Small car-repair and furniture shops need a low-cost gravity-feed spray gun: a hand-held, compressed-air gun with its paint cup on top. Their painters spray lacquers and clearcoats for hours at a time. They change the paint flow, the air flow and the spray's width by hand, and turn the pattern upright or flat. Air must start before the paint and stop after it, or the gun spits. Paint and cleaning thinners attack ordinary rubber, and the gun is stripped and washed every day with simple spanners. It also has to reach inside wheel arches and cabinets.

The maker is a metal-fittings works that also moulds plastics. Its mills have angle plates but no indexer, and it can grind no point finer than 0.6 mm.

| Need | Target or limit |
|---|---|
| Yearly volume | 30,000 |
| Works cost, complete | 20 euros at most |
| Paint in one filling | 600 ml, the shops' standard mix |
| Nozzle bore | 1.3 ± 0.05 mm, as paint data sheets call for |
| Paint flow at 50 mPa·s | from nil to at least 150 ml/min |
| Air pressure | sprays at 2 to 3 bar, bears 6 bar |
| Air use at 2 bar | 400 L/min of free air at most |
| Finger force, full pull at 3 bar | 25 N at most |
| Rough pull on the trigger | 100 N without damage |
| Empty mass | 850 g at most |
| Height | 340 mm at most |
| Air connection | G1/4 male, ISO 228 |
| Cup port | G3/8 female, ISO 228, for the shops' spare cups |

---

**What the limits mean inside the gun**

- With its jets blocked, 6 bar on the 33.4 mm air cap pushes it off with 0.6 × 876 mm² = 526 N.
- A 100 N pull, 77 mm below the trigger's pivot, meets a stop 31 mm below it. The stop takes 100 × 77 / 31 = 250 N and the pivot 150 N.
- Paint may touch only metal, PTFE, polyethylene, polypropylene and nylon. Rubber stays on the air side.

**Getting 600 ml above the hand**

1. *The cup leans back 17.2°.* The paint's centre lies about 129 mm from the needle's axis, so the lean brings it 129 × sin 17.2° = 38 mm nearer the hand. An upright cup leaves that weight out in front and makes the gun about 4 mm taller.
2. *The cup is polypropylene, moulded round a brass G3/8 connector.* A drawn aluminium cup costs more and hides the paint level. The moulded cup is 91 mm wide at the mouth, since a cup of 87 mm, kept under the height limit, holds only about 590 ml. The straight part holds 574 ml and the funnel 66 ml, 640 ml in all. The lid closes in a quarter turn, and its cone wedges into the mouth. The vent plug's hole stands 4 mm off the lid's hole, so drips have no straight way out.

**Air first, paint second, one finger**

3. *The air valve has its own bore below the needle.* A valve round the needle saves a bore, but paint that passes the packing then dries in the air way. Here a leak drips into the open gap behind the head. The valve's lever is 52 mm and the needle's 31 mm, at the collar's lower edge. The trigger leaves 1 mm of play before the needle's collar, and in that time the poppet opens 1.7 mm. On release the needle shuts first.
4. *Two springs return everything.* The needle spring gives 18.3 N shut and 25.1 N at 3.5 mm of stroke. The valve spring gives 8.1 to 13.6 N, and 3 bar on the 3 mm stem adds 2.1 N. Full pull takes (25.1 × 31 + 15.7 × 52) / 77 = 21 N before friction.
5. *The needle meters with a taper.* A plain 60° point clears the 1.3 mm orifice's area in about 0.95 mm, some 1.3 turns of the paint knob. A taper from 1.25 to 0.6 mm ahead of the sealing cone spreads control over 2.2 mm, nearly three turns. The knob's floor stops the needle's tail and so sets the stroke.

**Sharing out 400 L/min**

6. *The cap has 9.8 mm² of openings.* The gap round the tip gives 4.2 mm², four face holes 1.6 and two horn jets 4.0. The drilling for the atomising air has 11.6 mm² and the horns' 8.0, each twice what it feeds.
7. *One stem and one housing serve both adjusters.* The fan seat is 3.8 mm and the flow seat 7.4 mm, but their bores end 3.1 mm apart in depth, so the same 60° cone shuts both. Two special stems would double the set-ups, against the cost aim.

**A body full of crossing holes**

8. *The body is drop-forged aluminium 6061-T6.* Brass resists paint well, but the bridge between head and grip alone is about 45 cm³. Brass there adds 260 g and breaks the mass limit. A die casting is a cheaper blank, but drilling opens its pores to 6 bar, and it anodises poorly.
9. *Every port lies in the middle plane, and every passage between them is a straight drilling.* That suits angle plates. It still takes seven mill set-ups.
10. *The grip is a slim core under a moulded nylon cover.* The core is 16 mm wide, with forged pockets. The cover carries the ribs and hand spur in a 1.7 mm wall, where a forged spur would add metal and polishing.

**Sealing a head that is stripped daily**

11. *The nozzle seals metal to metal.* Its 60° tail seats in the body and keeps air out of the paint. A flat gasket there would carry the tightening load and creep. A soft gasket with lips seals only the air passages, under a separate distribution ring.
12. *The cap comes off with its ring.* An acetal slip ring lets the retaining ring tighten without dragging the cap round, and a wire clip keeps the three together. A quarter turn back on the ring frees the cap to set the pattern upright or flat. Stripping takes plain spanners: 13 mm for the nozzle, 10 mm for the packing nut and 19 mm for the cup.

**How the pieces are made**

- Body: forged, drilled in jigs, bored, anodised inside and out, lacquered. It needs draft from the middle plane and 1 mm of stock on the seats.
- Air cap: hot-forged brass, then turned and drilled; the horns need draft.
- Retaining ring: turned from fluted, extruded aluminium tube. Distribution ring: turned and hard-anodised against galling.
- Nozzle: turned stainless, its seat cut in one chucking with thread and tail.
- Needle: stainless wire, ground. Its collar: turned brass, plated. Poppet and pivot pin: cold-headed stainless.
- Bushing, housings, packing nut and inlet: hexagon brass bar, plated, with reliefs behind the threads. Valve body and cup connector: turned brass, hexagons milled.
- Stems and knobs: turned aluminium, anodised.
- Packing, valve seat and valve bush: turned PTFE.
- Trigger: 1.5 mm steel, blanked, formed, pierced, case-hardened and plated.
- Cup, lid, cup ring, vent plug, grip cover, gasket, cup seal and slip ring: injection-moulded.
- Springs and cap clip: formed stainless wire.
- Bought: O-rings, spring pins, M2 screws, nylon washers, E-clip, paint filter.

**Order of assembly**

1. Press the head pin and cup seal into the body.
2. Screw in the guide bushing, then fit the grip cover and air inlet.
3. Build both adjusters on the bench and screw them in.
4. Drop in the valve spring, then the complete air valve.
5. Fit packing and packing nut.
6. Lay gasket and distribution ring over the pin; tighten the nozzle to 10 N·m.
7. Clip slip ring and cap into the retaining ring and screw it on.
8. Hang the trigger on its pin, with washers and clip.
9. Press the collar on the needle. Insert the needle from behind, then its spring and the paint knob.
10. Screw on the cup with its ring and filter, then the lid with its vent plug. Test for leaks and spray a pattern.

**Check against the brief**

| Target | Verdict |
|---|---|
| 30,000 a year | Forging, bar turning and moulding suit it; whether the mills can load each body seven times is not worked out |
| 20 euros | Not costed; served by the shared adjuster, moulded cup and moulded grip cover |
| 600 ml | Met if the cup is held upright to fill it: 640 ml to the brim. With the needle level, the open cup spills at about 555 ml |
| Bore 1.3 mm | Drawn at 1.3 mm; the ± 0.05 mm isn't shown and has to be gauged on made nozzles |
| 150 ml/min | To be tested: the paint's own weight gives only about 57 ml/min through the 2.5 mm long orifice, so the air's suction at the tip must add the rest, and more as the cup empties. If it falls short, the orifice must be made shorter |
| 6 bar | To be tested on every gun, once the thinnest walls between the bores are worked out. Spraying at 2 to 3 bar needs trials with lacquer and clearcoat |
| 400 L/min | Met: 9.8 mm² × 3 bar absolute × 12 L/min per mm² and bar is about 350, before losses |
| 25 N | To be tested; 21 N before friction |
| 100 N | To be tested: the brass collar bears on the needle's shoulder with 78 MPa, but the trigger web's bending under the collar is not worked out |
| 850 g | To be weighed; estimate 740 g |
| 340 mm | Met: 338 mm with the flow valve open. A cup 12 mm longer and 4 mm narrower makes the gun 349 mm high; this one gives 349 − 12 × cos 17.2° + 2 × sin 17.2° = 338 mm |
| G1/4, G3/8 | Threads met; a spare cup seals only if its spigot reaches the seal, about 14.5 mm down the port. The shops' cups must be measured before release, and the seal raised if they don't reach it |

**What I accept**

- The wide cup, open and with the needle level, spills at about 555 ml, where the longer, narrower one spills at 570 ml. This stays open: the shops must be asked if they can fill it upright, or it needs a stand that holds it so.
- The needle's 0.6 mm tip leaves the orifice at 2.2 mm of lift, so the last millimetre of stroke adds little paint.
- Backed out more than about 0.5 mm past the 3.5 mm setting, the paint knob only slackens its spring.
- The poppet is unhardened, and the retaining ring's aluminium thread relies on its anodising. Both need a wear test.
- The vent plug stretches over 4% as it passes its bead, and has no pull tab.
- Long soaking of the polypropylene and the body's lacquer in thinners is untested. That isn't settled without a soak test.

design.py (build123d, millimetres) builds the pieces and their assembly, and ends with product, the parts list, where each made piece names the folder of its shop programs. Part 1 of 2:

FILE: design.py
"""Gravity-feed paint spray gun. The needle lies along x, with the nozzle's tip at x = 0, z = 0."""
from functools import cache
from math import acos, atan2, cos, degrees, hypot, pi, radians, sin, tan

from build123d import *


def port(x, z, angle):
    """The seat of a fitting in the gun's middle plane; its own z points out of the body."""
    return Plane((x, 0, z), x_dir=(0, 1, 0), z_dir=(cos(radians(angle)), 0, sin(radians(angle))))


# Seats on the body
HEAD_X, PACK_X, REAR_X, CUP_X, BOSS_H = 22, 53, 126, 38, 37.5
GRIP_LEAN, VALVE_LEAN, CUP_LEAN, FAN_LEAN = 20, 10, 17.2, 5
NEEDLE, HEAD, PACK, REAR = port(0, 0, 0), port(HEAD_X, 0, 180), port(PACK_X, 0, 0), port(REAR_X, 0, 0)
CUP = port(CUP_X, 0, 90 - CUP_LEAN).offset(BOSS_H)
FAN = port(114.5, 19.5, FAN_LEAN)
VALVE = port(93.5, -21.5, 180 + VALVE_LEAN)
FLOW = port(138, -121.5, VALVE_LEAN - 90)
INLET = port(160, -120.5, GRIP_LEAN - 90)
PIVOT_X, PIVOT_Z, PIN_D, PIN_HOLE, EYE_HOLE = 73.5, 28, 4, 4.1, 4.2
LIFT = 142.4  # needle above the floor

# Threads: major diameter, pitch
G14, G38 = (13.16, 1.337), (16.66, 1.337)  # G1/4 air inlet and G3/8 cup port, ISO 228
M35, M12, M10, M8, M6 = (35, 1), (12, 1), (10, 1), (8, 0.75), (6, 0.75)  # metric fine threads

# Body forging: outlines are x, z and the corner's radius; the sides have draft from the middle plane
HALF, CORE_HALF, DRAFT, STOCK = 10, 8, 3, 1
HEAD_D, HEAD_ROUND, BOSS_D, BOSS_BLEND, CROWN_R, EDGE_R, TAIL_TOP = 34, 20, 23.5, 6, 6, 1.4, 8.5
WINDOW_TOP, SEAM_TOP, SEAM_X, SEAM_R, SEAM_GAP = 9, -9, 102, 3, 0.35
BRIDGE = [(42.5, -8, 0), (54, 28.5, 0), (82, 42.5, 36), (115.6, 27.6, 0), (118, 3, 0), (118, -33, 0), (95, -31, 2),
          (90.8, -7.6, 1.5), (84.5, -6.4, 3), (80.5, WINDOW_TOP, 3), (PACK_X, WINDOW_TOP, 2), (PACK_X, -8, 3)]
GRIP_FRONT = [(108, -24), (140.5, -129)]  # centres of the rounded front, top and bottom
FINGER_REST = [(93.8, -77.9, -79.1, 2.5), (95, -76.9, -79.7, 5), (97.5, -75.6, -79.9, 6.5), (101.5, -74.2, -79.8, 7.3),
               (106, -72.6, -79.7, 7.7), (111, -70.6, -79.8, 8), (116, -67.5, -81.3, 8.4), (120, -63.5, -84.5, 8.7),
               (124, -59, -90, 9)]  # x, top, bottom, half width

# Bores in the body: steps of diameter, depth under the seat and, where they seal, the width of the cone at their mouth
FAN_DEPTH, FAN_SEAT, FLOW_SEAT, SEAT_CONE, CHAMBER_D = 42, 3.8, 7.4, 30, 21
FLARE = 2 * tan(radians(SEAT_CONE))
FLOW_DEPTH = FAN_DEPTH - (FLOW_SEAT - FAN_SEAT) / FLARE  # one stem fits both seats
NOZZLE_FLOOR, CUP_FLOOR, PACK_FLOOR, VALVE_FLOOR, BUSH_BORE, CAGE_BORE = 12.5, 15.5, 9, 33.5, 12, 10.5
PAINT_BORE, NOZZLE_SEAT_W, GLAND_D, NEEDLE_HOLE, CUP_SEAL_D = 7.25, 0.9, 7.25, 3.4, 15
HORN_RING, HORN_GROOVE_W, HORN_GROOVE_DEPTH, HORN_SWEEP, SPOT_REACH = 27.2, 4, 3, 300, 12
M10_GLAND, M12_GLAND = (10.8, 2, 0.4), (12.6, 2, 0.3)  # for the O-ring under a fitting's shoulder
M10_RELIEF, M12_RELIEF = (8.4, -2, 0), (10.2, -2, 0)  # its groove on the fitting
BORES = {  # seat, spot face, thread, its depth, steps
    "head": (HEAD, 40, M12, 11, [(CHAMBER_D, 3.5), (11, NOZZLE_FLOOR), (PAINT_BORE, 19.5, NOZZLE_SEAT_W), (NEEDLE_HOLE, 33)]),
    "rear": (REAR, 22, M10, 40.5, [(BUSH_BORE, 21.5, 0.4), (BUSH_BORE - 1, 27, 0.2), (9, 48)]),
    "packing": (PACK, 0, M8, 7.5, [(GLAND_D, PACK_FLOOR)]),
    "cup": (CUP, 25, G38, 12, [(15.3, 14), (CUP_SEAL_D, CUP_FLOOR)]),  # the tap's lead lies beyond the connector's thread
    "fan": (FAN, 22, M10, 14, [M10_GLAND, (9, FAN_DEPTH)]),
    "valve": (VALVE, 17, M12, 9, [M12_GLAND, (11, 17), (CAGE_BORE, 31, 0), (7, VALVE_FLOOR)]),
    "flow": (FLOW, 25, M10, 14, [M10_GLAND, (9, FLOW_DEPTH)]),
    "inlet": (INLET, 18, M12, 16, [M12_GLAND, (11, 20)])}
HEAD_PIN_D, HEAD_PIN_L, HEAD_PIN_DEPTH = 3, 10, 5.5  # an ISO 8752 spring pin keeps gasket and distribution ring from turning
COVER_SCREWS, M2, SCREW_L, SCREW_HEAD, SCREW_SUNK = (-50, -93), (2, 0.4), 8, 4.5, 0.2  # ISO 10642 screws draw the cover's back on to the core
SCREW_TAPPED, SCREW_DRILLED, SCREW_HOLE = 7, 8.5, 2.2
POCKET_TOP, POCKET_END, POCKET_W, POCKET_WEB, POCKET_R = -59, -84, 9, 4.5, 2  # forged pockets under the grip cover


def slanted(seat, across, angle, length):
    """Start and end of a drilling that enters a port off its centre, from above the forged face, and leans across it."""
    return [seat.from_local_coords((0, across + s * sin(radians(angle)), -s * cos(radians(angle)))) for s in (-4, length)]


CROSSINGS = [  # diameter, start, end; drilled from square lands on the forging before the ports are bored
    (5.5, *slanted(INLET, 2.2, -25, 40)),  # inlet to flow valve
    (4.5, *slanted(REAR, 2.8, -38.5, 30)),  # trigger valve to the bushing's waist
    (4.5, *slanted(REAR, -3.1, 30, 38.5))]  # the waist to the fan chamber
DRILLINGS = [  # these start on the floors of the ports
    (4, CUP.offset(-CUP_FLOOR).origin, CUP.offset(1 - BOSS_H).origin),  # paint
    (FLOW_SEAT, FLOW.offset(-FLOW_DEPTH).origin, FLOW.offset(-103).origin),  # flow valve to trigger valve
    (11, VALVE.offset(-17).origin, VALVE.offset(-18.2).origin),  # its point leads the valve's O-ring in
    (FAN_SEAT, FAN.offset(-FAN_DEPTH).origin, FAN.offset(-51.5).origin),  # fan valve's seat
    (3.85, Vector(HEAD_X + 3.5, -6.2, 6.1), Vector(77.5, -5, 18.4)),  # atomising air
    (3.2, Vector(HEAD_X + HORN_GROOVE_DEPTH, 11, 7.3), FAN.offset(-50.5).origin)]  # horn air

# Grip cover: the line of its back, outside and inside
COVER_WALL, COVER_DRAFT, COVER_SIDE, COVER_END, COVER_RISE, COVER_ROWS = 1.72, 0.012, 17, -120, 6, 50
BACK = [(171.2, -122, 0), (137.7, -30, 13), (162.5, -20.5, 4.5), (158, -11.5, 8), (131, -9, 0)]
BACK_INSIDE = [(169.45, -123, 0), (135.25, -29, 14.7), (160.1, -19.5, 2.8), (156.9, -13.2, 6.3), (129.3, -10.9, 1), (127.7, -7, 0)]
RIBS, RIB_TOP, RIB_PITCH, RIB_R = 18, -56.5, 3.3, 0.5

# Trigger: WEB is the line of its front, FLANGE of its rear edge
SHEET, WEB_X, WASHER_T, EYE_R, WEB_TOP, SHOULDER, NOTCH_W = 1.5, 63, 0.8, 6.5, 4.5, 2, 4
SIDE_PLAY, FREE_PLAY = 0.25, 0.8  # beside each washer, and before the packing nut so that the air valve always seats
FORK = HALF + WASHER_T + SIDE_PLAY + SHEET
WEB = [(WEB_X, 40, 0), (WEB_X, -11, 50), (76.3, -63, 12), (69.7, -68.9, 0)]
TAPER_TOP, TAPER_END, BLADE_HALF, FORK_R, BLADE_R = 1, -32, 8, 3.5, 7.3
NOSE, DIMPLE_AT, DIMPLE_R, DIMPLE_L, DIMPLE_DEPTH = 5.5, 26.8, 5, 9, 0.6
FLANGE = [(PIVOT_X + EYE_R, PIVOT_Z), (77.7, 6), (76, -9), (78.3, -25), (82.5, -48), (83.2, -61), (80.2, -69.8), (73.4, -73.2), (64, -72.7)]

# Fluid control
ORIFICE, NEEDLE_D, TAIL_D, SEAT_X, SEAT_WIDE, STROKE, PICK_UP = 1.3, 3, 3.8, 2.5, 2.2, 3.5, 1
COLLAR_D, COLLAR_X, COLLAR_L, KNOB_NOSE, KNOB_FLOOR, PACK_L = 6.4, WEB_X + SHEET + PICK_UP, 28, -6, 21, 3
NEEDLE_END = REAR_X + KNOB_FLOOR - STROKE  # with the knob off, the tail stands out of the bushing to be gripped
NEEDLE_SPRING = dict(wire=0.9, outer=6.2, active_coils=20, free_length=36, fitted_length=REAR_X + KNOB_NOSE - COLLAR_X - COLLAR_L)
POPPET_D, POPPET_SEAT, POPPET_BACK, POPPET_TIP, POPPET_DOME, POPPET_LIFT = 3, -11.6, -13, 24.65, 1.3, 8.3
VALVE_SPRING = dict(wire=0.7, outer=6.8, active_coils=12.5, free_length=31.4, fitted_length=VALVE_FLOOR + POPPET_BACK)
ADJUST, FAN_OPEN, FLOW_OPEN = 3, 1, 3  # the adjusters' travel, and how they stand

# Round pieces: outlines are diameter and z, from the inner end outward; grooves are diameter, from, to.

# Head: the nozzle's tail seats metal to metal on a cone in the body; its flange holds the distribution ring on the gasket's lips
GASKET_T, BAFFLE_TOP, CAP_FLANGE, SLIP_T, CAP_D, CAP_FACE = 1, 9, 16.5, 1, 31, 20.5
BAFFLE_OUT = [(20.1, -2), (20.9, -1.6), (20.9, GASKET_T), (33.6, GASKET_T), (M35[0], 1.7), (M35[0], 8.3), (33.6, BAFFLE_TOP)]
BAFFLE_IN, BAFFLE_HOLES, BAFFLE_HOLE_D = [(18, -2), (18, BAFFLE_TOP)], 8, 3.4
GASKET_SLOTS, GASKET_SWEEP, GASKET_SLOT_W, GASKET_WEB = 2, 135, 3.4, 0.8
GASKET_LIPS, LIP_FOOT, LIP_CREST, LIP_SQUEEZE = (11.1, 16.2), 0.9, 0.3, 0.15  # radii; drawn free, and pressed back on each face
NOZZLE_SEAT, NOZZLE_SHOULDER, NOZZLE_AF, NOZZLE_HEX_TOP = PAINT_BORE + 2 * NOZZLE_SEAT_W, 13, 13, 17  # tightened to 10 Nm
NOZZLE_OUT = [*((d, (d - NOZZLE_SEAT) / FLARE - NOZZLE_FLOOR) for d in (7.4, 10.6)), (10.6, -10), (M12[0], -9.3), (M12[0], BAFFLE_TOP),
              (21, BAFFLE_TOP), (21, 10), (18, NOZZLE_SHOULDER), (14.9, NOZZLE_SHOULDER), (14.9, NOZZLE_HEX_TOP - 0.4), (12.6, NOZZLE_HEX_TOP),
              (2.5, 19.5), (2.5, HEAD_X)]
NOZZLE_GROOVES = [(10.5, -2.5, BAFFLE_TOP)]
NOZZLE_BORE, SEAT_MOUTH = 6.1, 6
NEEDLE_SEAT = [(d, HEAD_X - SEAT_X - (d - ORIFICE) / FLARE) for d in (SEAT_MOUTH, ORIFICE)]  # the needle shuts on this cone
NOZZLE_DRILLS = [(NOZZLE_BORE, NEEDLE_SEAT[0][1]), (ORIFICE, HEAD_X + 1)]
NOZZLE_HOLES, NOZZLE_HOLE_D, NOZZLE_RING = 6, 1.8, 15
CAP_BACK = 11.8
CAP_OUT = [(32.8, CAP_BACK), (33.4, CAP_BACK + 0.3), (33.4, CAP_FLANGE), (CAP_D, CAP_FLANGE), (CAP_D, CAP_FACE)]
CAP_IN = [(19.2, CAP_BACK), (18, NOZZLE_SHOULDER), (18, 17.6), (13, 17.6)]
CAP_DRILLS = [(13, 17.8), (3.4, 23)]
HORN_Y, HORN_TOP, HORN_BORE, JET_D, JET_Z, JET_LEAN, BAR_W, BAR_H = 12.2, 30.7, 2.5, 1.6, 26.3, 25, 7.5, 1
FACE_HOLES = [(0.6, 3.5), (0.8, 5.5)]  # diameter, from the centre; the pair beside the horns takes a stouter drill
HUB_D, LIP = 12, CAP_FLANGE + SLIP_T
RING_OUT = [(37.2, -0.8), (38, -0.4), (38, 2.6), (39.2, 3.2), (39.2, 16), (38, 16.6), (38, 18.3), (35.6, 19.5)]
RING_IN = [(35.4, -0.8), (35.4, 1), (M35[0], 1), (M35[0], 10), (35.9, 10), (35.9, 12), (33.9, 12), (33.9, LIP), (31.4, LIP), (31.4, 19.5)]
RING_D, RING_FLUTES, FLUTE_DEPTH = 39, 54, 0.4
SLIP_OD, SLIP_ID, GATE_FLAT = 33.6, 31.2, 0.4  # a flat on its rim keeps the gate's vestige off the retaining ring
CLIP_WIRE, CLIP_R, CLIP_BEND, CLIP_GAP, CLIP_Z = 1, 18, 2.5, 9, 10.8  # drawn free; its corners press into the ring's groove, its sides keep the cap in

# Needle, packing, guide bushing and fluid knob
COLLAR_BORE, COLLAR_STEP, COLLAR_GRIP = 3.2, 10, 5  # the collar passes over the point, and is pressed on a short seat up to the tail's shoulder
NEEDLE_POINT = [(0.6, 0.3), *((d, SEAT_X + (d - ORIFICE) / FLARE) for d in (1.25, SEAT_WIDE)), (NEEDLE_D, 8)]  # its taper in the orifice meters the paint
NEEDLE_OUT = [*NEEDLE_POINT, (NEEDLE_D, COLLAR_X + COLLAR_STEP - COLLAR_GRIP - 1),
              (COLLAR_BORE + 0.02, COLLAR_X + COLLAR_STEP - COLLAR_GRIP), (COLLAR_BORE + 0.02, COLLAR_X + COLLAR_STEP), (TAIL_D, COLLAR_X + COLLAR_STEP),
              (TAIL_D, NEEDLE_END - 0.8), (2.8, NEEDLE_END)]
COLLAR_OUT = [(5.8, 0), (COLLAR_D, 0.5), (COLLAR_D, COLLAR_L - 0.2), (6, COLLAR_L)]
COLLAR_IN = [(COLLAR_BORE, 0), (COLLAR_BORE, COLLAR_STEP), (4, COLLAR_STEP), (4, COLLAR_L)]
PACK_D, PACK_BORE = 7.2, 3.05  # its nose is wedged on to the needle by the gland's cone
PACK_OUT = [*((d, (d - GLAND_D) / 2 / tan(radians(59))) for d in (3.6, PACK_D)), (PACK_D, PACK_L)]
NUT_OUT = [(6.8, PACK_L - PACK_FLOOR), (M8[0], -5.4), (M8[0], 2.5), (10, 2.5), (12, 3.1), (12, 6.9), (10, 7.5), (6, 7.5), (6, WEB_X - FREE_PLAY - PACK_X)]
NUT_GROOVES, NUT_IN, NUT_AF = [(6.8, 1, 2.5)], [(NEEDLE_HOLE, PACK_L - PACK_FLOOR), (NEEDLE_HOLE, NUT_OUT[-1][1])], 10
HEX_AF = 14
BUSH_OUT = [(7.8, -46), (8.6, -45.6), (8.6, -39.2), (M10[0], -38.5), (M10[0], -26.5), (10.9, -25.8), (10.9, -5.5), (11.9, -5.5), (11.9, 0), (13.9, 0),
            (13.9, 2), (16.4, 2.7), (16.4, 8.8), (HEX_AF, 9.5)]
BUSH_GROOVES = [(8.6, -28.5, -26.5), (9.35, -24.7, -23.2), (9.6, -21.5, -5.5), (10.35, -3.7, -2.2)]
BUSH_IN = [(COLLAR_D + 0.1, -46), (COLLAR_D + 0.1, -13 - 0.75 / FLARE), (7.25, -13),  # a cone leads the collar in
           (7.25, -11.5), (M8[0], -11.5), (M8[0], 3.5), (10.7, 3.5), (10.7, 9.5)]
KNOB_OUT = [(6.8, KNOB_NOSE), (M8[0], -5.4), (M8[0], 7.5), (9.9, 7.5), (10.5, 7.8), (10.5, 22.4), (17.5, 22.4), (18.5, 22.9), (18.5, 29.7), (17.1, 30.4)]
KNOB_IN = [(4.2, KNOB_NOSE), (4.2, KNOB_FLOOR)]
KNOB_GROOVES, KNURL_PITCH, KNURL_DEPTH = [(6.8, 5.5, 7.5)], 2, 0.3

# Air valve: the poppet shuts on a PTFE seat, and slides in a PTFE bush whose thin lip the air presses on to the stem
CAGE_OUT = [(9.6, -22), (10.4, -21.4), (10.4, -7.1), (M12[0], -6.3), (M12[0], 0), (15.5, 0), (15.5, 2), (14.5, 2.5), (13.6, 2.5), (13.6, 8.7), (11.4, 9.5)]
CAGE_GROOVES = [(8.85, -20.6, -19.1), (9.2, -17.8, -7.1), M12_RELIEF]
SEAT_D, SEAT_BORE, SEAT_FLOOR, GUIDE_D, GUIDE_FLOOR, GUIDE_END, LIP_END, PTFE_FIT = 7.5, 5, -10.3, 6, 8.5, -4.7, -6.7, 0.08
CAGE_IN = [(SEAT_D, -22), (SEAT_D, SEAT_FLOOR), (GUIDE_D, SEAT_FLOOR), (GUIDE_D, GUIDE_FLOOR), (3.6, GUIDE_FLOOR), (3.6, 9.5)]
CAGE_AF, CAGE_HEX, CAGE_PORTS, CAGE_PORT_D, CAGE_PORT_Z = 12, (2.5, 9.5), 4, 2.5, -8.4
SEAT_OUT = [(SEAT_D + PTFE_FIT, POPPET_SEAT - 0.2), (SEAT_D + PTFE_FIT, SEAT_FLOOR - 0.7), (SEAT_D - 0.4, SEAT_FLOOR - 0.4), (SEAT_D - 0.4, SEAT_FLOOR)]
SEAT_IN = [(SEAT_BORE + 0.4, POPPET_SEAT - 0.2), (SEAT_BORE, POPPET_SEAT), (SEAT_BORE, SEAT_FLOOR)]
GUIDE_OUT = [(4, LIP_END), (4.2, GUIDE_END), (GUIDE_D + PTFE_FIT, GUIDE_END), (GUIDE_D + PTFE_FIT, GUIDE_FLOOR - 1.5), (5.4, GUIDE_FLOOR)]
GUIDE_IN = [(POPPET_D - 0.03, LIP_END), (POPPET_D - 0.03, GUIDE_END - 0.5), (POPPET_D + 0.15, GUIDE_END - 0.5), (POPPET_D + 0.15, GUIDE_FLOOR)]
POPPET_TAIL = POPPET_LIFT - VALVE_FLOOR  # meets the bore's floor before the spring is solid
POPPET_OUT = [(3.4, POPPET_TAIL), (4, POPPET_TAIL + 0.3), (4, POPPET_BACK - 1.4), (5.2, POPPET_BACK - 0.6), (5.2, POPPET_BACK), (6.5, POPPET_BACK),
              *((d, POPPET_SEAT + (SEAT_BORE - d) / 2) for d in (6.5, POPPET_D)), (POPPET_D, POPPET_TIP)]

# Fan and flow adjusters
HOUSING_END, HOUSING_TOP, STEM_D, STEM_TOP = -13, 5.5, 4.5, 12.8
HOUSING_OUT = [(8, HOUSING_END), (M10[0], HOUSING_END + 1), (M10[0], 0), (HEX_AF, 0), (16.4, 0.7), (16.4, 4.8), (HEX_AF, HOUSING_TOP)]
HOUSING_GROOVES = [M10_RELIEF]
HOUSING_IN = [(M6[0], HOUSING_END), (M6[0], -2.7), (5.25, -2.7), (5.25, -1.5), (STEM_D + 0.05, 0.7 / FLARE - 1.5),  # a cone leads the O-ring in
              (STEM_D + 0.05, HOUSING_TOP)]
STEM_HEAD, STEM_WAIST = FLOW_SEAT + 0.4, (6, -37, -18)  # the cone covers the wider seat; the air comes in round the waist
STEM_OUT = [(FAN_SEAT - FLARE, -FAN_DEPTH - 1), (STEM_HEAD, (STEM_HEAD - FAN_SEAT) / FLARE - FAN_DEPTH),
            (STEM_HEAD, HOUSING_END - ADJUST), (M6[0], HOUSING_END - ADJUST),
            (M6[0], -7), (STEM_D, -6.5), (STEM_D, STEM_TOP - 0.5), (STEM_D - 0.6, STEM_TOP)]
STEM_GROOVES = [(4.8, HOUSING_END - ADJUST, HOUSING_END - 1.5), (3.05, -0.7, 0.8)]
SMALL_KNOB_D, SMALL_KNOB_H, KNOB_BORE, NECK_D, FAN_NECK, FLOW_NECK = 13.4, 6.5, STEM_D + 0.05, 6.6, 0.5, 4.5
KNOB_SEAT, KNOB_PIN_D, KNOB_PIN_Z = HOUSING_TOP + 0.6, 1.5, 2.5  # an ISO 8752 spring pin through knob and stem

# Air inlet, pivot pin and cup connector
INLET_OUT = [(10.6, -14.7), (M12[0], -14), (M12[0], 0), (16.4, 0), (16.4, 4.3), (HEX_AF, 5), (G14[0], 5), (G14[0], 15.5), (11.2, 16.5)]
INLET_GROOVES = [M12_RELIEF, (11.2, 5, 7)]
INLET_IN = [(7.5, INLET_OUT[0][1]), (7.5, 14.8), (9.5, 16.5)]  # 60 degree seat for a G1/4 hose nipple
PIN_OUT = [(3.4, -FORK - 2.4), (PIN_D, -FORK - 2.1), (PIN_D, FORK), (7.5, FORK), (7.5, FORK + 1.4), (6.7, FORK + 1.8)]
PIN_GROOVES = [(3.2, -FORK - 0.95, -FORK - 0.3)]  # for a DIN 6799 clip
NECK_Z, SPIGOT_D, SPIGOT_TOP, CONNECTOR_BORE, CONNECTOR_AF, CONNECTOR_HEX = 9.5, 17.5, 21, 12, 19, 5.5
CUP_SEAL_BORE, CUP_SEAL_LIP, CUP_SEAL_FIT, TAKE_UP = 8, 6.7, 0.2, 0.3  # the seal's rim keeps it in the port; its lips are pressed before the hexagon lands

CONNECTOR_OUT = [(14.8, GASKET_T - CUP_FLOOR), (14.8, -9.2), (G38[0], -8.3), (G38[0], TAKE_UP), (CONNECTOR_AF, TAKE_UP), (21, 0.9), (21, NECK_Z),
                 (SPIGOT_D, NECK_Z), (SPIGOT_D, SPIGOT_TOP)]

CONNECTOR_IN = [(CONNECTOR_BORE, GASKET_T - CUP_FLOOR), (CONNECTOR_BORE, SPIGOT_TOP)]
CONNECTOR_NECK = (18.4, CONNECTOR_HEX - 0.5, CONNECTOR_HEX + 0.7)  # between hexagon and collar
CONNECTOR_GROOVES = [(14.7, -2, TAKE_UP), (15.5, 12, 14), (15.5, 16.5, 18.5)]  # the spigot is knurled against turning in the cup, and drawn plain

# Cup, ring, lid and vent plug: outlines are radius, z and the corner's radius
RIM, RIM_T, RING_Z, LID_Z, CROWN, VENT_TOP, CUP_R, CUP_DRAFT, CUP_T, BOWL_Z = 149, 2, 128.5, 133.6, 155.5, 162.5, 43.7, 0.018, 1.4, 50.4
WEDGE_ANGLE, WEDGE_L, WEDGE_SPARE = 30, 2, 1  # the lid's cone seals in the cup's mouth, with room to be screwed further in


def cup_r(z):
    return CUP_R + CUP_DRAFT * (z - BOWL_Z)


RING_BEAD = [(0, -3.2), (0.85, -0.9), (0.85, -0.2), (0, -0.2)]  # on the cup, under the ring that snaps over it: height, z
VENT_BEAD = [(6.97, 1.2), (7.3, 2.1), (7.3, 2.4), (6.93, 3.4)]  # sloped both ways, so that the soft plug pulls off for cleaning
CUP_WALL = [(SPIGOT_D / 2, NECK_Z, 0), (11.4, NECK_Z, 0.6), (12.1, 21.8, 15), (CUP_R, BOWL_Z, 29),
            *((cup_r(RING_Z + z) + height, RING_Z + z, 0) for height, z in RING_BEAD), (cup_r(RIM - RIM_T), RIM - RIM_T, 0),
            (47.5, RIM - RIM_T, 0), (47.5, RIM, 0), (cup_r(RIM) - CUP_T, RIM, 0), (CUP_R - CUP_T, BOWL_Z + 0.7, 29 - CUP_T), (SPIGOT_D / 2, SPIGOT_TOP, 0)]
CUP_RING = [(cup_r(RING_Z) + 0.1, RING_Z, 0), (52.15, RING_Z, 0.8), (52.2, LID_Z - WEDGE_SPARE, 0), (48.35, LID_Z - WEDGE_SPARE, 0.4), (48.1, RIM - RIM_T, 0),
            (cup_r(RIM - RIM_T) + 0.1, RIM - RIM_T, 0)]
LID_BOSS = [(7, CROWN, 0), *((r, CROWN + z, 0) for r, z in VENT_BEAD)]
LID_WALL = [(49.85, LID_Z, 0), (52, LID_Z, 0), (51.6, RIM + 3.5, 6.5), *LID_BOSS, (6.9, CROWN + 4.5, 0), (0.75, CROWN + 4.5, 0), (0.8, CROWN + 2.9, 0),
            (5.2, CROWN + 2.9, 0), (5.3, CROWN - 1.7, 0), (42.2, RIM + 2.3, 0), (42.3, RIM - WEDGE_L, 0),
            *((cup_r(RIM) - CUP_T + 0.02 + z * tan(radians(WEDGE_ANGLE)), RIM + z, 0) for z in (-WEDGE_L, WEDGE_SPARE)), (49.65, RIM + WEDGE_SPARE, 2.2)]
VENT_OUT = [(0, VENT_TOP, 0), (8.3, VENT_TOP, 1.3), (8.5, CROWN, 0), (0, CROWN, 0)]
VENT_IN = [(0, CROWN, 0), *LID_BOSS, (6.9, VENT_TOP - 1.6, 0), (0, VENT_TOP - 1.6, 0)]
VENT_RIBS, VENT_HOLE, VENT_OFFSET = 14, 1.2, 4
LID_STARTS, LID_LEAD, LID_SWEEP, RING_SWEEP, LID_THREAD_Z = 4, 16, 80, 170, RIM - 4.5  # quarter-turn thread
RING_FLAT, LUG_R, LUG_W, LUG_H = 48, 46.6, 3, 3  # two lugs key the ring to the cup
RING_THREAD = [(47.9, -1.5, 0), (49.6, -0.5, 0), (49.6, 0.5, 0), (47.9, 1.5, 0)]
LID_THREAD = [(50.2, -3.6, 0), (48.8, -2.8, 0.6), (48.8, -1, 0.6), (50.2, -0.2, 0)]  # round, with a bottle cap's 30 degree flanks, to strip off its core

BLUE, BRIGHT_BLUE, WHITE = "#2a2496 paint", "#2626b8 plastic", "#e4e2e6 plastic"
MADE = [("Body", "aluminium 6061-T6", BLUE), ("Grip cover", "PA6", BLUE), ("Head gasket", "LDPE", "white plastic"),
        ("Distribution ring", "aluminium 6061-T6", "aluminium"), ("Nozzle", "stainless steel 303", "stainless steel"),
        ("Air cap", "brass CW617N", "brass"), ("Slip ring", "acetal (POM)", "white plastic"), ("Retaining ring", "aluminium 6063-T6", "aluminium"),
        ("Cap clip", "stainless spring steel 301", "stainless steel"),
        ("Packing", "PTFE", "white plastic"), ("Packing nut", "brass C360", "chrome"), ("Needle", "stainless steel 303", "stainless steel"),
        ("Needle collar", "brass C360", "chrome"), ("Needle spring", "stainless steel 304", "stainless steel"),
        ("Guide bushing", "brass C360", "chrome"), ("Fluid knob", "aluminium 6061-T6", "aluminium"), ("Valve body", "brass C360", "chrome"),
        ("Valve seat", "PTFE", "white plastic"), ("Valve bush", "PTFE", "white plastic"),
        ("Poppet", "stainless steel 304", "stainless steel"), ("Valve spring", "stainless steel 304", "stainless steel"),
        ("Adjuster housing", "brass C360", "chrome"), ("Adjuster stem", "aluminium 6061-T6", "aluminium"),
        ("Fan knob", "aluminium 6061-T6", "aluminium"), ("Flow knob", "aluminium 6061-T6", "aluminium"), ("Air inlet", "brass C360", "chrome"),
        ("Trigger", "steel DC01", "chrome"), ("Pivot pin", "stainless steel 304", "stainless steel"), ("Cup seal", "LDPE", "white plastic"),
        ("Cup connector", "brass C360", "chrome"), ("Cup", "PP", WHITE), ("Cup ring", "PP", BRIGHT_BLUE), ("Lid", "PP", WHITE),
        ("Vent plug", "LDPE", BRIGHT_BLUE)]
MATERIAL = {name: material for name, material, _ in MADE}
THREADS = {  # piece: male, size, from, to
    "Distribution ring": [(True, M35, GASKET_T, BAFFLE_TOP)], "Retaining ring": [(False, M35, 1, 10)], "Nozzle": [(True, M12, -10, -2.5)],
    "Packing nut": [(True, M8, PACK_L - PACK_FLOOR, 1)], "Guide bushing": [(True, M10, -39.2, -28.5), (False, M8, 3.5, -11.5)],
    "Fluid knob": [(True, M8, KNOB_NOSE, 5.5)], "Valve body": [(True, M12, -7.1, -2)],
    "Adjuster housing": [(True, M10, HOUSING_END, -2), (False, M6, HOUSING_END, -2.7)], "Adjuster stem": [(True, M6, -6.5, HOUSING_END - 1.5)],
    "Air inlet": [(True, M12, INLET_OUT[0][1], -2), (True, G14, 16.5, 7)], "Cup connector": [(True, G38, -9.2, -2)]}


def rounded(corners, close=True):
    """A line in the XZ plane through corners that have a radius each."""
    with BuildLine(Plane.XZ) as line:
        FilletPolyline([c[:2] for c in corners], radius=[c[2] for c in (corners if close else corners[1:-1])], close=close)
    return line.wire()


def section(outline):
    """Half the section of a round piece, closed along its axis."""
    points = [(0, 0, outline[0][1]), *[(d / 2, 0, z) for d, z in outline], (0, 0, outline[-1][1])]
    return Face(Wire.make_polygon(points))


def drilled(d, start, end):
    """The outline of a drilled hole with its 118 degree point."""
    return [(d, start), (d, end), (0.02, end + d / 2 / tan(radians(59)))]


def turned(outside, inside=None, grooves=(), hexagon=None):
    """A piece from bar: outline, bore, grooves, and the flats of hexagon bar."""
    with BuildPart() as piece:
        revolve(section(outside), Axis.Z)
        if inside:
            revolve(section(inside), Axis.Z, mode=Mode.SUBTRACT)
        for d, start, end in grooves:
            with BuildSketch(Plane.XZ):
                with Locations((d / 2, start)):
                    Rectangle(20, end - start, align=Align.MIN)
            revolve(axis=Axis.Z, mode=Mode.SUBTRACT)
        if hexagon:
            with BuildSketch():
                RegularPolygon(hexagon / 2, 6, major_radius=False)
            extrude(amount=60, both=True, mode=Mode.INTERSECT)
    return piece.part


def drilling(d, start, end):
    return Plane(start, z_dir=end - start).location * turned(drilled(d, -1, (end - start).length))


def sleeve(outer, inner, length):
    return turned([(outer, 0), (outer, length)], [(inner, 0), (inner, length)])


def quarter(a, corner, b, full):
    """A quarter of an oval from a to b; full is 0.55 for an ellipse and 1 for nearly square."""
    a, corner, b = Vector(a), Vector(corner), Vector(b)
    return Edge.make_bezier(a, a + (corner - a) * full, b + (corner - b) * full, b)


def along_grip(x, z_from, z):
    """Where a line that runs along the grip from x, z_from stands at the height z."""
    return x + (z_from - z) * tan(radians(GRIP_LEAN))


def grip_axis(z):
    return along_grip(INLET.origin.X, INLET.origin.Z, z)


def screw_seats(behind):
    """Seats on the lines of the cover's screws, so far behind the grip's axis."""
    return [port(grip_axis(z), z, GRIP_LEAN).offset(behind) for z in COVER_SCREWS]


def behind_seam(gap, end=-140, rise=0):
    """The side view of the room that the grip cover takes."""
    x, top, low = SEAM_X + gap, SEAM_TOP - gap, along_grip(SEAM_X + gap, SEAM_TOP, end)
    return Face(rounded([(along_grip(x, SEAM_TOP, top), top, SEAM_R), (low + 50, top - 1.2, 0), (low + 50, end + 50 * tan(radians(rise)), 0), (low, end, 0)]))


def roof(seat, half):
    """Cuts the forging off beyond a seat: stock to machine, and draft to both sides of the parting."""
    for side in (1, -1):
        ridge = seat.offset(STOCK + half * tan(radians(DRAFT)))
        split(bisect_by=Plane(ridge.origin, z_dir=seat.z_dir + Vector(0, side * tan(radians(DRAFT)), 0)), keep=Keep.BOTTOM)


def make_head():
    with BuildPart() as boss:
        add(CUP.location * Rot(0, 0, 90) * turned([(BOSS_D, 4.5 - BOSS_H), (BOSS_D, 3)]))
        roof(CUP, BOSS_D / 2)
    with BuildPart() as head:
        with BuildSketch(Plane.XZ):
            with BuildLine():
                back, r = PACK_X - 2, HEAD_D / 2
                Polyline((back, 0), (HEAD_X - 3, 0), (HEAD_X - 3, r), (back - HEAD_ROUND, r))
                EllipticalCenterArc((back - HEAD_ROUND, 0), HEAD_ROUND, r, start_angle=0, arc_size=90)
            make_face()
        revolve(axis=Axis.X)
        roof(HEAD, r)
        add(boss)
        fillet(head.edges(Select.NEW), BOSS_BLEND)
    return head.part


def make_bridge():
    with BuildPart() as bridge:
        extrude(Face(rounded(BRIDGE)), HALF, dir=(0, -1, 0))
        draft(bridge.faces().sort_by(Axis.Y)[1:-1], Plane.XZ, DRAFT)
        fillet(bridge.faces().sort_by(Axis.Y)[0].edges().filter_by(lambda e: e.center().Z > 29), CROWN_R)
        fillet(bridge.edges().filter_by(lambda e: e.center().Y < 0.01 - HALF and e.center().Z < 25 and e.center().X < 116), EDGE_R)
        mirror(about=Plane.XZ)
    return bridge.part


@cache
def make_forging():
    with BuildPart() as tail:  # boss of the guide bushing
        with BuildSketch(Plane.YZ.offset(REAR_X + 3)):
            with Locations((0, TAIL_TOP)):
                outline = Rectangle(2 * HALF, 30, align=(Align.CENTER, Align.MAX))
            fillet(outline.vertices().group_by(Axis.Y)[-1], TAIL_TOP)
        extrude(amount=-18)
        roof(REAR, HALF)
    with BuildPart() as core:  # under the grip cover
        with BuildSketch(INLET.offset(3)):
            Circle(CORE_HALF)
            Rectangle(2 * CORE_HALF, 22, align=(Align.CENTER, Align.MAX))
        extrude(amount=-135)
        split(bisect_by=Plane.XY.offset(SEAM_TOP + 1), keep=Keep.BOTTOM)
        roof(FLOW.offset(-1.5), HALF)
        with BuildSketch(INLET.offset(3)):
            Circle(CORE_HALF)
        extrude(amount=-12)
        roof(INLET, CORE_HALF)
        for side in (Plane.XZ, Plane.XZ.reverse()):
            with BuildSketch(side.offset(POCKET_WEB / 2)):
                SlotArc(Edge.make_line(*(side.to_local_coords((grip_axis(z), 0, z)) for z in (POCKET_TOP, POCKET_END))), POCKET_W)
            hollow = extrude(amount=CORE_HALF, taper=-DRAFT, mode=Mode.PRIVATE)
            add(hollow.fillet(POCKET_R, hollow.faces().sort_by(Axis(side.origin, side.z_dir))[0].edges()), mode=Mode.SUBTRACT)
    with BuildPart() as pocket:
        extrude(behind_seam(HALF * tan(radians(DRAFT))), 2 * HALF, dir=(0, -1, 0))
        draft(pocket.faces().sort_by(Axis.Y)[1:-1], Plane.XZ, -DRAFT)
        mirror(about=Plane.XZ)
    with BuildPart() as forging:
        (x0, z0), (x1, z1) = GRIP_FRONT
        with BuildSketch(Plane.XY.offset(z0)):  # grip
            with Locations((x0 + 7, 0)):
                SlotCenterToCenter(14, 2 * HALF)
        extrude(amount=hypot(x1 - x0, z1 - z0), dir=(x1 - x0, 0, z1 - z0))
        roof(FLOW, HALF)
        add([make_bridge(), tail.part])
        ovals = []
        for x, top, bottom, w in FINGER_REST:
            z = (top + bottom) / 2
            ovals.append(Wire([quarter((x, 0, end), (x, y, end), (x, y, z), 0.7) for end in (top, bottom) for y in (w, -w)]))
        add(Solid.make_loft(ovals))
        add(pocket, mode=Mode.SUBTRACT)
        add(core)
        add(make_head())
    return forging.part


def lead_ins(steps):
    """Diameter, depth of the mouth and width of its cone, for the steps that seal."""
    return [(step[0], before[1], step[2]) for before, step in zip([(0, 0), *steps], steps) if any(step[2:])]


def make_body():
    with BuildPart() as body:
        add(make_forging())
        for seat, spot, thread, tapped, steps in BORES.values():
            if spot:
                with BuildSketch(seat):
                    Circle(spot / 2)
                extrude(amount=SPOT_REACH, mode=Mode.SUBTRACT)
            for d, depth, *_ in [(thread[0], tapped), *steps]:
                with BuildSketch(seat.offset(1)):
                    Circle(d / 2)
                extrude(amount=-depth - 1, mode=Mode.SUBTRACT)
            for d, start, lead in lead_ins(steps):
                add(seat.location * turned([(d, -start - 2 * lead / FLARE), (d + 2 * lead, -start)]), mode=Mode.SUBTRACT)
        add(drilling(GLAND_D, PACK.origin, PACK.offset(-PACK_FLOOR).origin), mode=Mode.SUBTRACT)  # the gland ends in a cone
        with BuildSketch(HEAD):  # groove for the horn air, which leaves a land below for the pin
            SlotArc(Edge.make_circle(HORN_RING / 2, start_angle=0, end_angle=HORN_SWEEP), HORN_GROOVE_W, rotation=270 - HORN_SWEEP / 2)
        extrude(amount=-HORN_GROOVE_DEPTH, mode=Mode.SUBTRACT)
        pin = HEAD_PIN_D, HEAD.from_local_coords((0, HORN_RING / 2, 0)), HEAD.from_local_coords((0, HORN_RING / 2, -HEAD_PIN_DEPTH))
        tapped = [(d, seat.origin, seat.offset(-deep).origin) for seat in screw_seats(CORE_HALF) for d, deep in ((M2[0], SCREW_TAPPED), (M2[0] - M2[1], SCREW_DRILLED))]
        for hole in [*CROSSINGS, *DRILLINGS, pin, *tapped]:
            add(drilling(*hole), mode=Mode.SUBTRACT)
        with BuildSketch(Plane.XZ):
            with Locations((PIVOT_X, PIVOT_Z)):
                Circle(PIN_HOLE / 2)
        extrude(amount=HALF, both=True, mode=Mode.SUBTRACT)
    return body.part


def cover_loft(back, wall):
    """The grip cover as a solid, less its wall: flat sides, and an oval back that swells into the hand spur."""
    line, sections, w = rounded(back, close=False), [], HALF - COVER_DRAFT * COVER_SIDE - wall
    reach = COVER_SIDE + 2 + wall
    for k in range(COVER_ROWS + 1):
        x, _, z = line @ (k / COVER_ROWS)
        level = 0.55 * z + 0.45 * (back[0][1] + (back[-1][1] - back[0][1]) * k / COVER_ROWS)
        axis, full = grip_axis(level), 0.55 + min(max(x + wall - grip_axis(z) - 11, 0) / 100, 0.25)
        sides = [(axis, w, level), (axis - reach, w + COVER_DRAFT * reach, level), (axis - reach, -w - COVER_DRAFT * reach, level), (axis, -w, level)]
        oval = [quarter((axis, y, level), (x, y * 0.97, z), (x, 0, z), full) for y in (-w, w)]
        sections.append(Wire([*Wire.make_polygon(sides, close=False).edges(), *oval]))
    return Solid.make_loft(sections)


def cover_grooves():
    """The grooves between the ribs run round the back and out on the sides."""
    w, a = HALF - COVER_DRAFT * COVER_SIDE, BACK[0][0] - grip_axis(BACK[0][1])
    way = [(-7, w + 0.7), (0, w), (0.7 * a, 0.7 * w), (a, 0), (0.7 * a, -0.7 * w), (0, -w), (-7, -w - 0.7)]
    path = Edge.make_spline([Vector(p) for p in way])
    groove = Solid.sweep(Face(Wire.make_circle(RIB_R, Plane(path @ 0, z_dir=path % 0))), path)
    return [Pos(grip_axis(z), 0, z) * groove for z in (RIB_TOP - k * RIB_PITCH for k in range(RIBS))]


@cache
def make_grip_cover():
    with BuildPart() as cover:
        add(cover_loft(BACK, 0))
        add(cover_loft(BACK_INSIDE, COVER_WALL), mode=Mode.SUBTRACT)
        extrude(behind_seam(SEAM_GAP, COVER_END, COVER_RISE), 20, both=True, mode=Mode.INTERSECT)
        add(cover_grooves(), mode=Mode.SUBTRACT)
        with Locations(*screw_seats(HALF)):
            CounterSinkHole(SCREW_HOLE / 2, SCREW_HEAD / 2 + SCREW_SUNK, 3, counter_sink_angle=90)
    return cover.part


def trigger_loft(inset, depth=22):
    """The trigger's channel as a solid, inset from its front: wide and square at the fork, narrow and round at the fingers."""
    spine, sections = rounded(WEB, close=False), []
    for part, curl in [*((k / 34, 0) for k in range(35)), (1, 20), (1, 40), (1, 60)]:  # the tip curls over like a spoon
        at = spine @ part + (spine % part) * (NOSE - inset) * sin(radians(curl))
        sunk = BLADE_R - (BLADE_R - inset) * cos(radians(curl))
        t = min(max((at.Z - TAPER_TOP) / (TAPER_END - TAPER_TOP), 0), 1)
        t = t * t * (3 - 2 * t)
        lean = min(max((TAPER_END - at.Z) / 25, 0), 1)  # level sections where the width tapers, square ones round the tip
        with BuildSketch(Plane(at, x_dir=(0, -1, 0), z_dir=(spine % part) * lean + Vector(0, 0, lean - 1))) as channel:
            with Locations((0, -sunk)):
                outline = Rectangle(2 * (FORK + t * (BLADE_HALF - FORK) - sunk), depth, align=(Align.CENTER, Align.MAX))
            fillet(outline.vertices().group_by(Axis.Y)[-1], FORK_R + t * (BLADE_R - FORK_R) - sunk)
        sections.append(channel.sketch.face().outer_wire())
    way = spine % 0.61
    centre = VALVE.offset(DIMPLE_AT).origin + Vector(way.Z, 0, -way.X) * (DIMPLE_R - DIMPLE_DEPTH)
    with BuildPart() as solid:
        add(Solid.make_loft(sections))
        with BuildSketch(Plane(centre, x_dir=way, z_dir=(0, 1, 0))):  # the dimple that the poppet's stem bears on
            Ellipse(DIMPLE_L + inset, DIMPLE_R + inset)
            split(bisect_by=Plane.XZ)
        revolve(axis=Axis(centre, way), mode=Mode.SUBTRACT)
    return solid.part


@cache
def make_trigger():
    with BuildPart() as trigger:
        add(trigger_loft(0))
        add(trigger_loft(SHEET), mode=Mode.SUBTRACT)
        with BuildSketch(Plane.XZ):  # side view
            with BuildLine():
                Spline(FLANGE)
                front = PIVOT_X - EYE_R
                FilletPolyline(FLANGE[-1], (WEB_X - 8, WEB_TOP), (front, WEB_TOP), (front, PIVOT_Z), radius=SHOULDER)
                ThreePointArc((front, PIVOT_Z), (PIVOT_X, PIVOT_Z + EYE_R), FLANGE[0])
            make_face()
            with Locations((PIVOT_X, PIVOT_Z)):
                Circle(EYE_HOLE / 2, mode=Mode.SUBTRACT)
        extrude(amount=20, both=True, mode=Mode.INTERSECT)
        with BuildSketch(Plane.YZ):  # notch for the needle
            with Locations((0, WEB_TOP)):
                SlotCenterToCenter(2 * WEB_TOP, NOTCH_W, rotation=90)
        extrude(amount=PIVOT_X, mode=Mode.SUBTRACT)
    return trigger.part


def make_cap_forging(flange):
    with BuildPart() as cap:
        add(turned(flange))
        with BuildSketch(Plane.XY.offset(CAP_FACE)):
            RectangleRounded(2 * HORN_Y, BAR_W, 1)
        extrude(amount=BAR_H, taper=25)
        add(turned([(HUB_D, CAP_FACE), (HUB_D - 2.6 * BAR_H, CAP_FACE + BAR_H)]))
        for side in (1, -1):
            with BuildSketch(Plane.XY.offset(CAP_FACE)):
                with Locations((side * (HORN_Y - 0.6), 0)):
                    RectangleRounded(6.4, BAR_W + 0.3, 1.2)
            with BuildSketch(Plane.XY.offset(HORN_TOP)):
                with Locations((side * (HORN_Y - 0.1), 0)):
                    RectangleRounded(4.4, 6.4, 1)
            loft()
    return cap.part


def cap_drillings():
    """Diameter, start and end of the horn passages, their jets and the face holes."""
    holes = []
    for side in (1, -1):
        jet = Vector(side * HORN_Y, 0, JET_Z)
        holes += [(HORN_BORE, Vector(side * HORN_Y, 0, CAP_OUT[0][1]), jet + Vector(0, 0, 1.2)),
                  (JET_D, jet + Vector(-side * cos(radians(JET_LEAN)), 0, sin(radians(JET_LEAN))) * 3.2, jet),
                  *((d, Vector(side * x, 0, CAP_FACE + BAR_H), Vector(side * x, 0, 17.5)) for d, x in FACE_HOLES)]
    return holes

def make_air_cap():
    with BuildPart() as cap:
        add(make_cap_forging(CAP_OUT))
        for outline in [CAP_IN, *(drilled(d, CAP_OUT[0][1], end) for d, end in CAP_DRILLS)]:
            revolve(section(outline), Axis.Z, mode=Mode.SUBTRACT)
        add([drilling(*hole) for hole in cap_drillings()], mode=Mode.SUBTRACT)
    return cap.part

def fluted_outline():
    """The section of the fluted tube that the retaining ring is turned from."""
    rib = [(0, -FLUTE_DEPTH), (0.3, 0), (0.7, 0)]  # part of the pitch, height
    return [((RING_D / 2 + h) * cos(a), (RING_D / 2 + h) * sin(a)) for k in range(RING_FLUTES) for part, h in rib for a in [radians((k + part) * 360 / RING_FLUTES)]]


def make_retaining_ring():
    with BuildPart() as ring:
        add(turned(RING_OUT, RING_IN))
        with BuildSketch():
            Polygon(*fluted_outline(), align=None)
        extrude(amount=30, both=True, mode=Mode.INTERSECT)
    return ring.part


def make_slip_ring():
    with BuildPart() as ring:
        add(sleeve(SLIP_OD, SLIP_ID, SLIP_T))
        split(bisect_by=Plane.YZ.offset(SLIP_OD / 2 - GATE_FLAT), keep=Keep.BOTTOM)
    return ring.part


def clip_line():
    """The wire's centre line: a hexagon, open in the middle of one side."""
    corners = [Vector(CLIP_R, 0).rotate(Axis.Z, 30 + 60 * k) for k in range(6)]
    with BuildLine() as line:
        FilletPolyline((corners[0].X, CLIP_GAP / 2), *corners, (corners[0].X, -CLIP_GAP / 2), radius=CLIP_BEND)
    return line.wire()


def make_cap_clip():
    line = clip_line()
    with BuildPart() as clip:
        with BuildSketch(Plane(line @ 0, z_dir=line % 0)):
            Circle(CLIP_WIRE / 2)
        sweep(path=line)
    return clip.part


def make_nozzle():
    with BuildPart() as nozzle:
        add(with_hexagon(turned(NOZZLE_OUT, NEEDLE_SEAT, NOZZLE_GROOVES), NOZZLE_AF, NOZZLE_SHOULDER, NOZZLE_HEX_TOP))
        for d, end in NOZZLE_DRILLS:
            revolve(section(drilled(d, NOZZLE_OUT[0][1], end)), Axis.Z, mode=Mode.SUBTRACT)
        with BuildSketch(Plane.XY.offset(BAFFLE_TOP)):  # atomising air
            with PolarLocations(NOZZLE_RING / 2, NOZZLE_HOLES):
                Circle(NOZZLE_HOLE_D / 2)
        extrude(amount=6, mode=Mode.SUBTRACT)
    return nozzle.part


def make_distribution_ring():
    with BuildPart() as ring:
        add(turned(BAFFLE_OUT, BAFFLE_IN))
        with BuildSketch():
            with PolarLocations(HORN_RING / 2, BAFFLE_HOLES):
                Circle(BAFFLE_HOLE_D / 2)
        extrude(amount=BAFFLE_TOP, mode=Mode.SUBTRACT)
    return ring.part


def lipped(radii):
    """Makes the sketch a gasket with sealing lips on both faces."""
    extrude(amount=GASKET_WEB / 2)
    high = (GASKET_T - GASKET_WEB) / 2 + LIP_SQUEEZE
    for r in radii:
        lip = [(r + w / 2, 0, GASKET_WEB / 2 + z) for w, z in ((-LIP_FOOT, 0), (LIP_FOOT, 0), (LIP_CREST, high), (-LIP_CREST, high))]
        revolve(Face(Wire.make_polygon(lip)), Axis.Z)
    mirror(about=Plane.XY)


def make_head_gasket():
    with BuildPart() as gasket:
        with BuildSketch():
            Circle(HEAD_D / 2)
            Circle(CHAMBER_D / 2, mode=Mode.SUBTRACT)
            for k in range(GASKET_SLOTS):
                SlotArc(Edge.make_circle(HORN_RING / 2, start_angle=0, end_angle=GASKET_SWEEP), GASKET_SLOT_W,
                        rotation=k * 360 / GASKET_SLOTS - GASKET_SWEEP / 2, mode=Mode.SUBTRACT)
            with PolarLocations(HORN_RING / 2, GASKET_SLOTS, start_angle=90):  # for the pin, either way round
                Circle(HEAD_PIN_D / 2 + 0.1, mode=Mode.SUBTRACT)
        lipped(GASKET_LIPS)
    return gasket.part


def make_needle():
    return turned(NEEDLE_OUT)


def make_needle_collar():
    return turned(COLLAR_OUT, COLLAR_IN)


def make_packing():
    return turned(PACK_OUT, [(PACK_BORE, PACK_OUT[0][1]), (PACK_BORE, PACK_L)])


def make_packing_nut():
    return turned(NUT_OUT, NUT_IN, NUT_GROOVES, NUT_AF)


def make_guide_bushing():
    return turned(BUSH_OUT, BUSH_IN, BUSH_GROOVES, HEX_AF)


def knurled(piece, start, end):
    # A diamond knurl between two points of a knob's outline; it is rolled, and drawn as cut grooves
    d, z, width = start[0], (start[1] + end[1]) / 2, end[1] - start[1]
    with BuildPart() as knob:
        add(piece)
        for hand in (30, -30):
            with BuildPart(mode=Mode.PRIVATE) as groove:
                with BuildSketch():
                    Polygon((-KNURL_DEPTH, 0), (0.1, -0.55), (0.1, 0.55), align=None)
                extrude(amount=width * 0.7, both=True)
            with Locations((0, 0, z)), PolarLocations(d / 2, round(pi * d / KNURL_PITCH)):
                add(groove.part.rotate(Axis.X, hand), mode=Mode.SUBTRACT)
    return knob.part


def make_fluid_knob():
    return knurled(turned(KNOB_OUT, KNOB_IN, KNOB_GROOVES), *KNOB_OUT[-3:-1])


def with_hexagon(piece, across, start, end):
    """Six flats milled on a turned piece."""
    with BuildPart() as flats:
        add(piece)
        with BuildSketch(Plane.XY.offset(start)):
            Circle(across)
            RegularPolygon(across / 2, 6, major_radius=False, rotation=30, mode=Mode.SUBTRACT)
        extrude(amount=end - start, mode=Mode.SUBTRACT)
    return flats.part


def make_valve_body():
    with BuildPart() as cage:
        add(with_hexagon(turned(CAGE_OUT, CAGE_IN, CAGE_GROOVES), CAGE_AF, *CAGE_HEX))
        with Locations((0, 0, CAGE_PORT_Z)), PolarLocations(SEAT_D / 2, CAGE_PORTS):  # air ports
            Cylinder(CAGE_PORT_D / 2, SEAT_BORE, rotation=(0, 90, 0), mode=Mode.SUBTRACT)
    return cage.part


def make_valve_seat():
    return turned(SEAT_OUT, SEAT_IN)


def make_valve_bush():
    return turned(GUIDE_OUT, GUIDE_IN)


def make_poppet():
    with BuildPart() as poppet:
        add(turned(POPPET_OUT))
        fillet(poppet.edges().sort_by(Axis.Z)[-1], POPPET_DOME)
    return poppet.part


def make_adjuster_housing():
    return turned(HOUSING_OUT, HOUSING_IN, HOUSING_GROOVES, HEX_AF)


def knob_pin_hole(z, across):
    """Diameter, start and end of the cross hole through a stem or a small knob."""
    return KNOB_PIN_D, Vector(0, -across / 2, z), Vector(0, across / 2 + 0.5, z)


def make_adjuster_stem():
    with BuildPart() as stem:
        add(turned(STEM_OUT, grooves=[*STEM_GROOVES, STEM_WAIST]))
        add(drilling(*knob_pin_hole(KNOB_SEAT + KNOB_PIN_Z, STEM_D)), mode=Mode.SUBTRACT)
    return stem.part


def small_knob_outline(neck):
    d, top = SMALL_KNOB_D, neck + SMALL_KNOB_H
    return [(NECK_D, 0), (NECK_D, neck), (d - 0.8, neck), (d, neck + 0.4), (d, top - 0.6), (d - 1.2, top)]


def small_knob(neck):
    outline = small_knob_outline(neck)
    with BuildPart() as knob:
        add(knurled(turned(outline, [(KNOB_BORE, 0), (KNOB_BORE, outline[-1][1])]), *outline[3:5]))
        add(drilling(*knob_pin_hole(KNOB_PIN_Z, SMALL_KNOB_D)), mode=Mode.SUBTRACT)
    return knob.part


def make_fan_knob():
    return small_knob(FAN_NECK)


def make_flow_knob():
    return small_knob(FLOW_NECK)


def make_air_inlet():
    return turned(INLET_OUT, INLET_IN, INLET_GROOVES, HEX_AF)


def make_pivot_pin():
    return turned(PIN_OUT, grooves=PIN_GROOVES)


def make_cup_seal():
    with BuildPart() as seal:
        with BuildSketch():
            Circle((CUP_SEAL_D + CUP_SEAL_FIT) / 2)
            Circle(CUP_SEAL_BORE / 2, mode=Mode.SUBTRACT)
        lipped([CUP_SEAL_LIP])
    return seal.part


def make_cup_connector():
    return with_hexagon(turned(CONNECTOR_OUT, CONNECTOR_IN, [*CONNECTOR_GROOVES, CONNECTOR_NECK]), CONNECTOR_AF, 0, CONNECTOR_HEX)


def lugs(play=0):
    """Adds the lugs under the cup's rim; with play, cuts their notches."""
    lug = Solid.make_box(1.8 + play, LUG_W + 2 * play, LUG_H + play).moved(Pos(LUG_R - 1.8, -LUG_W / 2 - play, RIM - RIM_T - LUG_H - play))
    add([lug, Rot(0, 0, 180) * lug], mode=Mode.SUBTRACT if play else Mode.ADD)


def make_cup():
    with BuildPart() as cup:
        revolve(Face(rounded(CUP_WALL)), Axis.Z)
        for d, start, end in CONNECTOR_GROOVES[1:]:  # moulded into the connector's grooves
            revolve(Face(Wire.make_polygon([(d / 2, 0, start), (10, 0, start), (10, 0, end), (d / 2, 0, end)])), Axis.Z)
        lugs()
    return cup.part


def lid_threads(profile, sweep):
    """The starts of the lid's thread, on the ring or in the lid; all end at one height."""
    rise = LID_LEAD * sweep / 360
    helix = Edge.make_helix(LID_LEAD, rise, profile[0][0], (0, 0, LID_THREAD_Z - rise))
    start = Solid.sweep(Pos(0, 0, LID_THREAD_Z - rise) * Face(rounded(profile)), helix, is_frenet=True)
    return [Rot(0, 0, RING_SWEEP / 2 - sweep + k * 360 / LID_STARTS) * start for k in range(LID_STARTS)]


def make_cup_ring():
    with BuildPart() as ring:
        revolve(Face(rounded(CUP_RING)), Axis.Z)
        lugs(play=0.2)
        add(lid_threads(RING_THREAD, RING_SWEEP))
        with Locations(*(Rot(0, 0, a) for a in (88, 92, 268, 272))), Locations((RING_FLAT, 0, LID_Z + 0.3)):  # the thread fades out at two sides
            Box(2, 30, 20, align=(Align.MIN, Align.CENTER, Align.MIN), mode=Mode.SUBTRACT)
    return ring.part


def make_lid():
    with BuildPart() as lid:
        revolve(Face(rounded(LID_WALL)), Axis.Z)
        add(lid_threads(LID_THREAD, LID_SWEEP))
    return lid.part


def make_vent_plug():
    with BuildPart() as plug:
        revolve(Face(rounded(VENT_OUT)), Axis.Z)
        with Locations((0, 0, CROWN)), PolarLocations(7.9, VENT_RIBS):  # finger ribs
            Cone(0.95, 0.8, VENT_TOP - CROWN - 0.9, align=(Align.CENTER, Align.CENTER, Align.MIN))
        revolve(Face(rounded(VENT_IN)), Axis.Z, mode=Mode.SUBTRACT)  # the groove for the lid's bead runs clear behind the ribs
        with Locations((VENT_OFFSET, 0, VENT_TOP)):  # the vent lies off the lid's hole, against drips
            Cylinder(VENT_HOLE / 2, 4, mode=Mode.SUBTRACT)
    return plug.part
